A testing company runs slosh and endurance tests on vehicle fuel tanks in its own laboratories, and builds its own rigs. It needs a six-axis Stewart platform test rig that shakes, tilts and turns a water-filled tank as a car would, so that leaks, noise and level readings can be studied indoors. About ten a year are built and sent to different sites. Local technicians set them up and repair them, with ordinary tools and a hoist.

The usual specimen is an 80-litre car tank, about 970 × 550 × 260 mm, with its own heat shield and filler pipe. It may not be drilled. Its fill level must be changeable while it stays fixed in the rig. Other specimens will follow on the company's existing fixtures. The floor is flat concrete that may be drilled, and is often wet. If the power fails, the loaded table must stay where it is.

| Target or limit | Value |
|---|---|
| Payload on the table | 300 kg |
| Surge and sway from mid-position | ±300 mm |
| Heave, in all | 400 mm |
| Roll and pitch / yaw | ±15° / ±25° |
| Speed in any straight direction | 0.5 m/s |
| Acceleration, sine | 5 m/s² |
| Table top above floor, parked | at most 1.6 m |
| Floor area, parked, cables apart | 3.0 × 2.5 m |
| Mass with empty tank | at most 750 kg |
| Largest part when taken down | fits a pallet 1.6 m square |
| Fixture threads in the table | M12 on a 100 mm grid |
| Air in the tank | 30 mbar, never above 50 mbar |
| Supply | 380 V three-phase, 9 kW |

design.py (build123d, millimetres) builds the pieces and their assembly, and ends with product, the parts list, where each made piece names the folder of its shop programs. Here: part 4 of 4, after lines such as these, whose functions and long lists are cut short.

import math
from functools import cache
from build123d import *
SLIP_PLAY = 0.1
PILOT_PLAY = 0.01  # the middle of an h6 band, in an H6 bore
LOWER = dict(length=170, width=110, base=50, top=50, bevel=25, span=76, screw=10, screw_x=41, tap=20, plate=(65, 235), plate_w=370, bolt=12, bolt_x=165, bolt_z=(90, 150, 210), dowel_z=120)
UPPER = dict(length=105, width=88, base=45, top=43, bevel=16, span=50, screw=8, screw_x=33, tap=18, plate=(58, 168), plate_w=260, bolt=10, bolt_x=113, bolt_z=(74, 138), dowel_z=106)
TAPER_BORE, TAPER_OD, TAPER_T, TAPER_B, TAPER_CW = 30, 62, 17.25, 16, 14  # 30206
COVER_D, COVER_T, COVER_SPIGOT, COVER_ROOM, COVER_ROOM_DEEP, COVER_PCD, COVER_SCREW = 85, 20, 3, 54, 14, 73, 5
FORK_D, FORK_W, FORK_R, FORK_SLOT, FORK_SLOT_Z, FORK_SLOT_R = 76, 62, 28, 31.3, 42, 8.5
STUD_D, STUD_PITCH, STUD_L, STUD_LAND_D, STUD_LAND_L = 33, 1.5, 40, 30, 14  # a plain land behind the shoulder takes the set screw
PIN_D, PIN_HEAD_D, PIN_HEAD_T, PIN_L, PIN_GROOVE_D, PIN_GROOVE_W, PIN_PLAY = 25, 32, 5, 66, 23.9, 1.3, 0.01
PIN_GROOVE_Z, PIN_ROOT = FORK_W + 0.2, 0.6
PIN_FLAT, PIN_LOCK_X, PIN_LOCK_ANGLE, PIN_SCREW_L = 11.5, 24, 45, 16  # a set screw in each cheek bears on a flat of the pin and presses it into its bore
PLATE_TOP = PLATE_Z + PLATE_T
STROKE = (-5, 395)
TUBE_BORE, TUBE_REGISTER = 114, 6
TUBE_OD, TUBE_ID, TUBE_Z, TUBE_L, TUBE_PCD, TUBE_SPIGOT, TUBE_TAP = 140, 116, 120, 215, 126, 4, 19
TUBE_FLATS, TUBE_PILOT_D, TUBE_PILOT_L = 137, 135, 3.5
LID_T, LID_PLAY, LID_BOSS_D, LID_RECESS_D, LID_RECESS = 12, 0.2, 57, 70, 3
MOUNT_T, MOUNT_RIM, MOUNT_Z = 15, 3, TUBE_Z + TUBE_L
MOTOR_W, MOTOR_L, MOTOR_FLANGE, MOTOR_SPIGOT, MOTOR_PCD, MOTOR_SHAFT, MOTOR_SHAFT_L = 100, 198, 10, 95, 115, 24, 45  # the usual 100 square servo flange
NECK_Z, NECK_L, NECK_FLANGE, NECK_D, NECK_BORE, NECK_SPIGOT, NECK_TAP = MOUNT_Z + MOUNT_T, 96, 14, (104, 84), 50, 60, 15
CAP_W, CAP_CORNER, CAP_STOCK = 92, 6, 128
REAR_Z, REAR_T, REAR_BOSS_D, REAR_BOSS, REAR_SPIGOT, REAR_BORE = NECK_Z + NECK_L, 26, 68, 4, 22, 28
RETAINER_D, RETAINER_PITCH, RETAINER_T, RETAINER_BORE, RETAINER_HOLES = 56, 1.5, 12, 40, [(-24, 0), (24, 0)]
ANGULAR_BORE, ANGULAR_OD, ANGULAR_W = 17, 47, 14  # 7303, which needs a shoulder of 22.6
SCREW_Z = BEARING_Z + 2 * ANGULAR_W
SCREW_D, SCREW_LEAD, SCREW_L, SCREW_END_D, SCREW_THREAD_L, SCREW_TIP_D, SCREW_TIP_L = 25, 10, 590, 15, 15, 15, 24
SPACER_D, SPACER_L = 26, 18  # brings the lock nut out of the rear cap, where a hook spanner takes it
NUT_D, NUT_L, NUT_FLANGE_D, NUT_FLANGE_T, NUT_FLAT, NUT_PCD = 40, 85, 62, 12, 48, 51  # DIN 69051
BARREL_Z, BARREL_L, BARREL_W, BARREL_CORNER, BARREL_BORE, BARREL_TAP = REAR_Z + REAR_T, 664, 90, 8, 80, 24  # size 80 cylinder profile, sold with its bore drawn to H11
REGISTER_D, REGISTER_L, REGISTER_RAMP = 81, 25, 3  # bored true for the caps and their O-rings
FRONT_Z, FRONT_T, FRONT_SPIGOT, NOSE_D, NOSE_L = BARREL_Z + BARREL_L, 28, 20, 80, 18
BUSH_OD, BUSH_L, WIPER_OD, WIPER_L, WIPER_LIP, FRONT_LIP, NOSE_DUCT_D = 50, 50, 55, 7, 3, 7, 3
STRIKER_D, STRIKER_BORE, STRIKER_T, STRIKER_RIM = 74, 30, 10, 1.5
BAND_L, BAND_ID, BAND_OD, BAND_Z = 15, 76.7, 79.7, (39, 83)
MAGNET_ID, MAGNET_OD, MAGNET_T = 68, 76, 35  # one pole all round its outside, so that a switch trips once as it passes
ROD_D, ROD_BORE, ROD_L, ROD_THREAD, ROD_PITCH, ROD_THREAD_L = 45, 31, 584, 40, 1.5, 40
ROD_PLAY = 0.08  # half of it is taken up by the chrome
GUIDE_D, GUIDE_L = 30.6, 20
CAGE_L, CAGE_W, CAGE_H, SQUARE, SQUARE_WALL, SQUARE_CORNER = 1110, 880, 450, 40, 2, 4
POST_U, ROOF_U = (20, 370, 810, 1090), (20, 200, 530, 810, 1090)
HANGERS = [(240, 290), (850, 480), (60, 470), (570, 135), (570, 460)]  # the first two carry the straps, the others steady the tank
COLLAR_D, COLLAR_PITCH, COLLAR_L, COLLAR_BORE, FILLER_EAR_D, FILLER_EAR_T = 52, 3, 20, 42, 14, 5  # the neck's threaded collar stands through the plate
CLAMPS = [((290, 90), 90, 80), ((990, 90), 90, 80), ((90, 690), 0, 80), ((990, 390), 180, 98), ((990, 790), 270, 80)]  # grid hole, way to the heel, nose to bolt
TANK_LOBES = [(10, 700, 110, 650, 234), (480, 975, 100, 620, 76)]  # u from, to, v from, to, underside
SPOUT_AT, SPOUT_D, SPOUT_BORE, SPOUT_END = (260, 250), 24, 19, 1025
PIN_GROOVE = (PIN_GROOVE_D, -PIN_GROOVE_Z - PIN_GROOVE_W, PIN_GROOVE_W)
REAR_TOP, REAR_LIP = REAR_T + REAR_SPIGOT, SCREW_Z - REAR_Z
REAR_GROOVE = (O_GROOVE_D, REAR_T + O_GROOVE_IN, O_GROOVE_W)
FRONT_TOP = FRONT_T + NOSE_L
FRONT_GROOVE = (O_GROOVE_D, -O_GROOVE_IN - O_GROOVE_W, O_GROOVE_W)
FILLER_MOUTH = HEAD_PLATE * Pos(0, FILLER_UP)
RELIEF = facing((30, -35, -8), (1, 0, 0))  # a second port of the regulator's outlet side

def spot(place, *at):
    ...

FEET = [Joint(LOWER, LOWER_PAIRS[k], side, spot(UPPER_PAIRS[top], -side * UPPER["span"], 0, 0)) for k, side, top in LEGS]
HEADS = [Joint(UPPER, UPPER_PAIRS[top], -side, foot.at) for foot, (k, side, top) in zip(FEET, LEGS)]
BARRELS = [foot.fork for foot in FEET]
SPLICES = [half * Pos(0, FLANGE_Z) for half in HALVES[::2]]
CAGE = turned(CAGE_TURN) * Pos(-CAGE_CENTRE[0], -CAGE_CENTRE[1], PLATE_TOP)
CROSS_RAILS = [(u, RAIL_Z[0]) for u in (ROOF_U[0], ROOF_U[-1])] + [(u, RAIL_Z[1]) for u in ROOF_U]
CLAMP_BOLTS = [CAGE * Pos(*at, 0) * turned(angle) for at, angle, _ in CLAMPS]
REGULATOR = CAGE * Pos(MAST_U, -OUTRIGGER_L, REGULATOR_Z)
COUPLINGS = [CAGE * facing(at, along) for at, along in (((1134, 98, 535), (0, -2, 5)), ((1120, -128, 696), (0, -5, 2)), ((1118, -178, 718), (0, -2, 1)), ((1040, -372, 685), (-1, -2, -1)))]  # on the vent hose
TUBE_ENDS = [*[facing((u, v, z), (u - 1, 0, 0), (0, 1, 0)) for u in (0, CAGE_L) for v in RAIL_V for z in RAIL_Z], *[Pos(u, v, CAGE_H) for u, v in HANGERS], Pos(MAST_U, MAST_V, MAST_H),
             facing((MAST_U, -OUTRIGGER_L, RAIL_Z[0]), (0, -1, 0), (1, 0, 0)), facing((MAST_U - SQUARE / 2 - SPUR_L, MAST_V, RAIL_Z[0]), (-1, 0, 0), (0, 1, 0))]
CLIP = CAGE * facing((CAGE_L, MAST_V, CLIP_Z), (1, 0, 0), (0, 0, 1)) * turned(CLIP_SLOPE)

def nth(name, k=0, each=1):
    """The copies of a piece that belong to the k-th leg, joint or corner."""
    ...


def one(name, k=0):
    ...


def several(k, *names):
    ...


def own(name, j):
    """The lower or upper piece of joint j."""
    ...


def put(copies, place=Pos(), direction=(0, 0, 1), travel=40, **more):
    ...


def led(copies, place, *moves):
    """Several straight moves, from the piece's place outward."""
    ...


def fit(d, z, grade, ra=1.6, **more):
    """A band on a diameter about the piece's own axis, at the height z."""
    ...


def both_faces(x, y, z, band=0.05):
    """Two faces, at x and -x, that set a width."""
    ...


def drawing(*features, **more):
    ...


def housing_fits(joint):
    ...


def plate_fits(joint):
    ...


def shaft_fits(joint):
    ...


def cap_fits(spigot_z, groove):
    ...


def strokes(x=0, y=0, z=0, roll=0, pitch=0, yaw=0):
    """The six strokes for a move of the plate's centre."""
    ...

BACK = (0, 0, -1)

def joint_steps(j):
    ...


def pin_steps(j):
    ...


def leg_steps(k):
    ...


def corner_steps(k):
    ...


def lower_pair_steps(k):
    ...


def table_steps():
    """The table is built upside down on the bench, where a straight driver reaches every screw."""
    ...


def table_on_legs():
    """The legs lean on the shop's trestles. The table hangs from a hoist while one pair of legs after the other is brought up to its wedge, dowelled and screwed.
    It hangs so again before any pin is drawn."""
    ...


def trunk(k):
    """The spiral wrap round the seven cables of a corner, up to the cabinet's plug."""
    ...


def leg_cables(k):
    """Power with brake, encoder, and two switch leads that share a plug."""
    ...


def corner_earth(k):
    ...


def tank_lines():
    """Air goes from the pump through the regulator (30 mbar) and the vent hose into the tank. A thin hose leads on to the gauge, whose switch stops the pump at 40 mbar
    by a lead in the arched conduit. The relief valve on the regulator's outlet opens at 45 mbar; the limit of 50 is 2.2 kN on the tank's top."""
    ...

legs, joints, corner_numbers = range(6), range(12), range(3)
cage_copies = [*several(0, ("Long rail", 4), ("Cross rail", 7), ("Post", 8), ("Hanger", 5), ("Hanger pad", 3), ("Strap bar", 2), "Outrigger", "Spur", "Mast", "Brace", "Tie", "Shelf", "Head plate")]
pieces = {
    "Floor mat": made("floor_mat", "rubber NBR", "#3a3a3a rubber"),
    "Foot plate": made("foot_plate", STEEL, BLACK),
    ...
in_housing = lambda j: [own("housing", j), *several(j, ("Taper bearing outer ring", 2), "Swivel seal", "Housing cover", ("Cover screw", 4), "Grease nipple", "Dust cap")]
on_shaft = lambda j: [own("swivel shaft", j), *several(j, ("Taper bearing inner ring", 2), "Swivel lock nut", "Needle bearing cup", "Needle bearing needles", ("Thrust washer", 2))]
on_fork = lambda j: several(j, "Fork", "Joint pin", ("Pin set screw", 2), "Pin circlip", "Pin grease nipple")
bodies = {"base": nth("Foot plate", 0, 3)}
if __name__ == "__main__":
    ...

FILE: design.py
    for k in legs:
        bodies[f"lower shaft {k + 1}"] = on_shaft(k)
        bodies[f"barrel {k + 1}"] = on_fork(k) + several(
            k, "Foot lid", "Fork nut", "Lid set screw", ("Lid screw", 6), "Motor tube", "Motor plate", ("Tube screw", 6), ("Motor plate screw", 4), "Servo motor", ("Motor screw", 4), "Power plug", "Encoder plug", "Coupling housing",
            ("Rear cap screw", 4), "Rear cap", "Bearing retainer", ("Screw bearing outer ring", 2), "Rear buffer", "Front buffer", ("Cap O-ring", 2), "Barrel", ("Breather plug", 2), ("Limit switch", 2),
            "Grease port plug", "Front cap", ("Front cap screw", 4), "Rod bush", "Rod wiper seal", "Nose grease nipple")
        bodies[f"screw {k + 1}"] = several(k, "Ball screw", "Servo rotor", "Motor key", "Screw key", "Coupling motor hub", "Coupling screw hub", "Coupling spider", ("Hub set screw", 2),
                                           ("Screw bearing inner ring", 2), "Screw spacer", "Screw lock nut", "Tip guide", "Tip circlip")
        bodies[f"rod {k + 1}"] = several(k, "Rod", "Ball nut", "Nut grease nipple", "Striker ring", ("Ball nut screw", 6), "Piston", ("Guide band", 2), "Ring magnet",
                                         "Rod lock ring", "Rod set screw") + on_fork(k + 6)
        bodies[f"upper shaft {k + 1}"] = on_shaft(k + 6)
    bodies["platform"] = [
        *several(0, "Top plate", ("Wedge", 3), ("Wedge screw", 18), ("Wedge dowel", 6), ("Upper joint plate", 3), ("Upper plate screw", 12), ("Upper housing screw", 24)), *nth("Plate dowel", 1, 6),
        *[copy for j in joints[6:] for copy in in_housing(j)], *cage_copies,
        *several(0, ("Tube plug", len(TUBE_ENDS)), ("Clamp bar", 5), ("Clamp heel", 5), ("Clamp washer", 5), ("Clamp bolt", 5), "Front strap", "Rear strap", ("Strap bolt", 4), ("Strap block", 4), ("Strap nut", 4), ("Tank cushion", 7), "Fuel tank", "Heat shield", "Filler pipe",
                 "Relief valve", ("Hose coupling", len(COUPLINGS)), ("Filler screw", 3), "Filter regulator", ("Regulator screw", 2), "Test pump", "Test pump case", ("Pump screw", 2), "Pressure sensor", "Sensor screw", "Cable clamp"),
        *several(0, "Filler cap", "Filler seal", "Filler clip", "Drain coupling", "Line valve", "Regulator knob", ("Cable tie", 2)),
        *several(0, ("Weld stud", 2), ("Stud nut", 2)), "Earth eyelet-4", "Earth lock washer-4"]

    joins = []
    for k in corner_numbers:  # MIG fillet welds
        joins += [[beam_copy, other, "weld"] for beam_copy, flange_copy in zip(nth("Half beam", k, 2), nth("Splice flange", k, 2)) for other in (flange_copy, *several(k, "Foot plate", "End plate", "Corner seat"))]
        joins += [[one("End plate", k), one("Foot plate", k), "weld"], [one("Lifting lug", k), one("End plate", k), "weld"], [one("Lifting lug", k), one("Foot plate", k), "weld"]]
        joins += [[one("Floor mat", k), one("Foot plate", k), "rests"]]
        joins += [[copy, host, "press"] for copies, host in ((nth("Plate dowel", k, 2), one("Corner seat", k)), (nth("Plate dowel", k + 3, 2), one("Wedge", k)),
                                                              (nth("Wedge dowel", k, 2), "Top plate-1")) for copy in copies]
    for j in joints:
        joins += [[copy, own("housing", j), "press"] for copy in several(j, ("Taper bearing outer ring", 2), "Swivel seal")]
        joins += [[copy, own("swivel shaft", j), "press"] for copy in several(j, ("Taper bearing inner ring", 2), "Needle bearing cup")]
        joins += [[one("Pin circlip", j), one("Joint pin", j), "snap"], [one("Dust cap", j), one("Grease nipple", j), "snap"]]
        joins += [[copy, own("swivel shaft", j), "glue"] for copy in nth("Thrust washer", j, 2)]  # by their metal backs
    for k in legs:  # bush and wiper are sold oversize for an H7 seat and are drawn as fitted
        joins += [[one(a, k), one(b, k), how] for a, b, how in (
            ("Rod bush", "Front cap", "press"), ("Rod wiper seal", "Front cap", "press"), ("Front buffer", "Front cap", "glue"), ("Rear buffer", "Rear cap", "glue"), ("Ring magnet", "Piston", "glue"))]
        joins += [[copy, one("Barrel", k), "clamp"] for copy in nth("Limit switch", k, 2)]
    joins += [[one("Cross rail", n), one("Long rail", side + (2 if z > SQUARE else 0)), "weld"] for n, (_, z) in enumerate(CROSS_RAILS) for side in (0, 1)]
    joins += [[one("Post", 4 * side + n), one("Long rail", side + level), "weld"] for side in (0, 1) for n in range(4) for level in (0, 2)]
    roof_rail = lambda u: one("Cross rail", 2 + min(range(len(ROOF_U)), key=lambda n: abs(ROOF_U[n] - u)))
    hanger_feet = nth("Strap bar", 0, 2) + nth("Hanger pad", 0, 3)
    joins += [[one("Hanger", n), other, "weld"] for n, (u, _) in enumerate(HANGERS) for other in (roof_rail(u), hanger_feet[n])]
    joins += [[a, b, "weld"] for a, b in (("Outrigger-1", "Long rail-1"), ("Spur-1", "Outrigger-1"), ("Mast-1", "Outrigger-1"), ("Brace-1", "Spur-1"), ("Brace-1", "Mast-1"),
                                          ("Tie-1", "Post-4"), ("Tie-1", "Mast-1"), ("Shelf-1", "Mast-1"), ("Head plate-1", "Mast-1"))]
    plugged = 2 * [one("Long rail", n) for n in (0, 2, 1, 3)] + nth("Hanger", 0, 5) + ["Mast-1", "Outrigger-1", "Spur-1"]
    joins += [[one("Tube plug", n), tube_copy, "press"] for n, tube_copy in enumerate(plugged)]
    joins += [["Weld stud-1", "Outrigger-1", "weld"], ["Weld stud-2", "Mast-1", "weld"]]  # their spots are masked from paint
    joins += [[one("Tank cushion", n), host, "glue"] for n, host in enumerate([*nth("Hanger pad", 0, 3), *sorted(2 * nth("Strap bar", 0, 2))])]
    joins += [["Filler clip-1", "Filler pipe-1", "clamp"], *[[copy, "Mast-1", "tie"] for copy in nth("Cable tie", 0, 2)]]
    joins += [[one("Clamp heel", n), one("Clamp bar", n), "weld"] for n in range(len(CLAMPS))]

    def hinge(name, on_body, moves, at, axis, **more):
        return {"name": name, "type": "hinge", "on": on_body, "moves": moves, "at": at, "axis": axis, **more}

    # The Hooke joints have no stops: the six strokes keep them inside these ranges. The rod turns freely in its barrel, 44 degrees at most in use
    axes = []
    for n, (foot, head) in enumerate(zip(FEET, HEADS), 1):
        axes += [hinge(f"lower swivel {n}", "base", f"lower shaft {n}", foot.at, foot.swivel, range=[-45, 45]),
                 hinge(f"lower pin {n}", f"lower shaft {n}", f"barrel {n}", foot.at, foot.across, range=[-35, 35]),
                 {"name": f"leg {n}", "type": "turn-slide", "on": f"barrel {n}", "moves": f"rod {n}", "at": foot.at + foot.along * FRONT_Z, "axis": foot.along, "range": {"slide": list(STROKE), "turn": [-45, 45]}},
                 hinge(f"screw {n}", f"barrel {n}", f"screw {n}", foot.at + foot.along * SCREW_Z, foot.along),
                 hinge(f"upper pin {n}", f"rod {n}", f"upper shaft {n}", head.at, head.across, range=[-40, 40])]
    axes.append(hinge("upper swivel 1", "upper shaft 1", "platform", HEADS[0].at, HEADS[0].swivel))

    order = [step for k in corner_numbers for step in corner_steps(k)]
    order += [{"put": nth("Floor mat", 0, 3)}, *[put(f"@corner {k + 1}", travel=150) for k in corner_numbers]]
    order += [step for k in corner_numbers for step in (put(nth("Splice bolt", k, 4), SPLICES[k], travel=60), put(nth("Splice nut", k, 4), SPLICES[k], BACK, 30))]
    order += [step for j in joints for step in joint_steps(j)] + [step for k in corner_numbers for step in lower_pair_steps(k)]
    order += [step for k in legs for step in (*leg_steps(k), put(f"@leg {k + 1}", BARRELS[k], travel=80), *pin_steps(k))]
    order += [step for k in legs for step in (put(f"@joint {k + 7}", HEADS[k].shaft, travel=70), *pin_steps(k + 6))]
    order += table_steps() + table_on_legs()
    order += [{"group": "cage", "steps": [
        {"put": nth("Long rail", 0, 2)}, put(nth("Cross rail", 0, 2)), put(nth("Post", 0, 8)), put(nth("Long rail", 1, 2)), put(nth("Cross rail", 0, 7)[2:]), put(nth("Hanger", 0, 5), travel=130),
        *[led(copy, CAGE, (0, 0, -100), (1200, 0, 0)) for copy in hanger_feet], put("Outrigger-1", direction=BACK), put("Spur-1"), put("Mast-1"), put("Brace-1", CAGE, (0, -1, 0), 60),
        put("Tie-1", CAGE, (1, 0, 0), 60), put("Shelf-1"), put("Head plate-1", CAGE, (-1, 0, 0)), put("Weld stud-1"), put("Weld stud-2", CLIP),
        put(nth("Tank cushion", 0, 7), direction=BACK, travel=330),
        *[put(one("Tube plug", n), CAGE * place, travel=20) for n, place in enumerate(TUBE_ENDS)],
        led(["Fuel tank-1", "Heat shield-1", "Drain coupling-1"], CAGE, (0, 0, -30), (1200, 0, 0)), put(["Front strap-1", "Rear strap-1"], direction=BACK, travel=340),
        put(nth("Strap bolt", 0, 4), travel=170), put(nth("Strap block", 0, 4), direction=BACK, travel=340), put(nth("Strap nut", 0, 4), direction=BACK, travel=340)]},
        put("@cage", travel=60)]
    for n, place in enumerate(CLAMP_BOLTS):
        aside = [(0, 0, 2), (0, -280, 0)] if n == 3 else []  # the fourth clamp reaches under the tank
        order += [{"group": f"clamp {n + 1}", "steps": [{"put": [one("Clamp bar", n)]}, put(one("Clamp heel", n), direction=BACK)]},
                  *[led(copy, place, *moves, (-300, 0, 0)) for copy, moves in ((f"@clamp {n + 1}", [*aside, (0, 0, SQUARE + 2)]), (one("Clamp washer", n), [(0, 0, 5)]), (one("Clamp bolt", n), [(0, 0, 85)]))]]
    order += [{"group": "filler", "steps": [{"put": ["Filler pipe-1"]}, put("Filler clip-1", CAGE, (-1, 0, 0), 25)]}, put("@filler", CAGE, (1, 0, 0), 120), put(nth("Filler screw", 0, 3), CAGE, (1, 0, 0), 20),
              put("Filler seal-1", CAGE, (-1, 0, 0), 10), put("Filler cap-1", CAGE, (-1, 0, 0), 25)]
    order += [put(["Filter regulator-1", "Regulator knob-1"], CAGE, (0, -1, 0)), put(nth("Regulator screw", 0, 2), CAGE, (0, 1, 0), 60),
              {"put": nth("Cable tie", 0, 2), "in_place": "tied"},
              put("Relief valve-1", REGULATOR * RELIEF, travel=20), put(["Test pump-1", "Test pump case-1"], CAGE, (-1, 0, 0)), put(nth("Pump screw", 0, 2), direction=BACK, travel=25), put("Pressure sensor-1"), put("Sensor screw-1", direction=BACK),
              *[put(copy, travel=20) for k in corner_numbers for copy in several(k, "Earth eyelet", "Earth lock washer", "Earth screw")],
              put("Earth eyelet-4", travel=20), put("Earth lock washer-4", travel=20), put("Stud nut-1", travel=20), put("Cable clamp-1", CLIP, travel=20), put("Stud nut-2", CLIP, travel=20),
              put(several(0, ("Switch plug", 6), ("Cabinet plug", 3), "Tank harness plug"), travel=20), put(several(0, ("Hose coupling", len(COUPLINGS)), "Line valve"), CAGE, (-1, 0, 0), 20)]

    product = {
        "name": "Six-axis Stewart platform test rig for fuel tanks",
        "yearly": 10,
        "pieces": pieces,
        "bodies": bodies,
        "joins": joins,
        "joints": axes,
        # One loop for each of the two bearings of the other five upper swivels, which are hinges like the first
        "loops": [{"between": [f"upper shaft {k + 1}", "platform"], "at": spot(HEADS[k].housing * bearing, 0, 0, TAPER_T / 2), "axis": HEADS[k].swivel} for k in legs[1:] for bearing in HEADS[k].bearings],
        # The rod's own turn carries the nut and adds up to 1.2 mm of stroke, which the controller allows for; the couple leaves that out
        "couples": [{"follows": f"screw {k + 1}", "drive": f"leg {k + 1}.slide", "ratio": -360 / SCREW_LEAD, "between": several(k, "Ball screw", "Ball nut"), "unit": True} for k in legs],
        # 4.9 N m on a 10 mm lead at 90% gives 2.77 kN, less a tenth for the motor's place in its tube; the drives limit the peak to 5 kN; 3000 rpm gives 500 mm/s; the brake holds 4.9 kN
        # At full load a leg bears 1.1 kN at mid-stroke and 2.25 kN in the worst corner; a sine of 5 m/s2 asks for 3.6 kN, and 2.1 kN as its root mean square
        "drives": [{"joint": f"leg {k + 1}.slide", "by": several(k, "Servo motor", "Servo rotor"), "rated": 2500, "peak": 5000, "speed": 500, "brake": True} for k in legs],
        "tools": [{"on": "Top plate-1", "at": [0, 0, PLATE_TOP], "payload_kg": 300}],
        # Supply and signals; the cabinet with the drives, the controller and the stop button stands apart and is left out, as is the fence round the rig.
        #   380 V three-phase with neutral and earth, mains -> isolator, 25 A breaker, filter, contactor -> six servo drives, two to a phase, 220 V, 9.3 A rated, limited to 17 A;
        #     each drive guards its motor against overload and has a braking resistor
        #   24 V DC, 5 A, fused, from the cabinet's supply -> six brakes (0.6 A each, on the drives' brake outputs) and twelve switches (10 mA each)
        #   5 V DC, 0.2 A, from each drive -> its encoder;  12 V DC, 7.5 A fuse, from the cabinet, behind the contactor -> test pump (5 A, 5 mm lead, through the gauge's cut-out contact) and the tank's sender (9 mm harness)
        #   motor and brake of leg n: drive n, 11 mm cable (4 x 1.5 + 2 x 0.75 mm2, with earth) to the power plug
        #   encoder of leg n: drive n, 8 mm shielded cable to the encoder plug;  limit switches: drive n's two limit inputs, 4.5 mm cable to the switch plug
        #   earth: 4 mm2 from the cabinet's bar to a screw on each foot plate and a stud on the cage; each leg through its motor
        #   the seven cables of a corner run in one spiral wrap to their plug on the cabinet
        #   the two-channel stop, and the fence's gate, brake the drives, drop the 24 V of the brakes, and open the contactor
        "cables": [*[run for k in legs for run in leg_cables(k)], *[run for k in corner_numbers for run in (trunk(k), corner_earth(k))], *tank_lines()],
        "order": order,

        # The play of the three pilots between motor and ball screw (j6 or h6 in H6) adds up to 0.054 off centre at the limits.
        # With the run-outs, the root of the squares is 0.04; the coupling bears 0.06
        "tolerances": {
            "Lower housing": housing_fits(LOWER), "Upper housing": housing_fits(UPPER),
            "Lower joint plate": plate_fits(LOWER), "Upper joint plate": plate_fits(UPPER),
            "Lower swivel shaft": shaft_fits(LOWER), "Upper swivel shaft": shaft_fits(UPPER),
            "Housing cover": drawing(fit(TAPER_OD - LID_PLAY, -COVER_SPIGOT / 2, "h9")),
            "Fork": drawing({"at": [PIN_LOCK_X, 0, PIN_D / 2], "size": "H7", "ra": 1.6}, *both_faces(FORK_SLOT / 2, 0, PIN_D), *both_faces(FORK_W / 2, 0, PIN_D)),
            "Joint pin": drawing(fit(PIN_D - PIN_PLAY, -FORK_W / 2, "h5", 0.2), fit(PIN_GROOVE_D, PIN_GROOVE[1] + PIN_GROOVE_W / 2, "h11"), {"at": [PIN_D / 2 - 0.3, 0, -PIN_GROOVE_Z - PIN_GROOVE_W], "place": 0.05}),
            "Foot lid": drawing(fit(TUBE_ID - LID_PLAY, LID_T + TUBE_SPIGOT / 2, "h9"), fit(STUD_D + LID_PLAY, LID_T / 2, "H9")),
            "Motor tube": drawing(fit(TUBE_ID, TUBE_REGISTER / 2, "H9"), fit(TUBE_PILOT_D, TUBE_L - TUBE_PILOT_L / 2, "h9")),
            "Motor plate": drawing(fit(MOTOR_SPIGOT, TUBE_SPIGOT / 2, "H6"), fit(NECK_SPIGOT, MOUNT_T - TUBE_SPIGOT / 2, "H6", position=0.025), fit(TUBE_PILOT_D + LID_PLAY, -MOUNT_RIM / 2, "H9"),
                                   datums=[[-MOTOR_W / 2 - 2, 0, 0], [-MOTOR_SPIGOT / 2, 0, TUBE_SPIGOT / 2]]),
            "Coupling housing": drawing(fit(NECK_SPIGOT - PILOT_PLAY, -TUBE_SPIGOT / 2, "js6", position=0.03), fit(REAR_BOSS_D, NECK_L - REAR_BOSS / 2, "H6"),
                                        datums=[[2 - CAP_W / 2, 0, NECK_L], [-REAR_BOSS_D / 2, 0, NECK_L - REAR_BOSS / 2]]),
            "Rear cap": drawing(fit(ANGULAR_OD, RETAINER_T + ANGULAR_W, "H7", position=0.02), fit(REAR_BOSS_D - PILOT_PLAY, -REAR_BOSS / 2, "js6"), *cap_fits(REAR_TOP - 5, REAR_GROOVE),
                                datums=[[2 - CAP_W / 2, 0, 0], [(PILOT_PLAY - REAR_BOSS_D) / 2, 0, -REAR_BOSS / 2]]),
            "Screw spacer": drawing(fit(ANGULAR_BORE + SLIP_PLAY, SPACER_L / 2, "H9")),
            "Barrel": drawing(*[fit(REGISTER_D, z, "H8") for z in (REGISTER_L / 2, BARREL_L - REGISTER_L / 2)], fit(BARREL_BORE, BARREL_L / 2, "H11")),
            "Front cap": drawing(fit(BUSH_OD, 0, "H7"), fit(WIPER_OD, FRONT_TOP - WIPER_L / 2, "H8"), *cap_fits(5 - FRONT_SPIGOT, FRONT_GROOVE)),
            "Piston": drawing(fit(NUT_D, MAGNET_T, "H7"), fit(MAGNET_ID - SLIP_PLAY, MAGNET_T / 2, "h9"), *[fit(BAND_ID, z + BAND_L / 2, "h9") for z in BAND_Z]),
            "Striker ring": drawing(fit(NUT_FLANGE_D + 0.4, STRIKER_RIM / 3, "H10")),
            "Rod": drawing(fit(ROD_D - ROD_PLAY, ROD_L / 2, "js7", 0.2)),  # 45 f7 once it is chromed
            "Tip guide": drawing(fit(GUIDE_D, GUIDE_L / 2, "h10"), fit(SCREW_TIP_D + 0.1, GUIDE_L / 2, "H10"))},
        "show": [{"move": strokes(**pose), "seconds": seconds} for pose, seconds in (
            (dict(z=220), 1), (dict(z=220, roll=15, y=-80), 0.8), (dict(z=220, pitch=15, x=80), 0.8), (dict(z=220, roll=-15, y=80), 0.8), (dict(z=220, pitch=-15, x=-80), 0.8),
            (dict(z=220, yaw=20), 0.7), (dict(z=400), 0.8), ({}, 1.2))],
        "spec": {"grams": 570000, "volts": 380, "watts": 9000,
                 "flows": [{"of": "water", "bar": 0.05, "in": spot(CAGE * FILLER_MOUTH, 0, 0, COLLAR_L / 2), "out": spot(CAGE, TANK_LOBES[1][1] - 20, *SPOUT_AT), "bore": 16}]},  # from the neck into the tank
    }
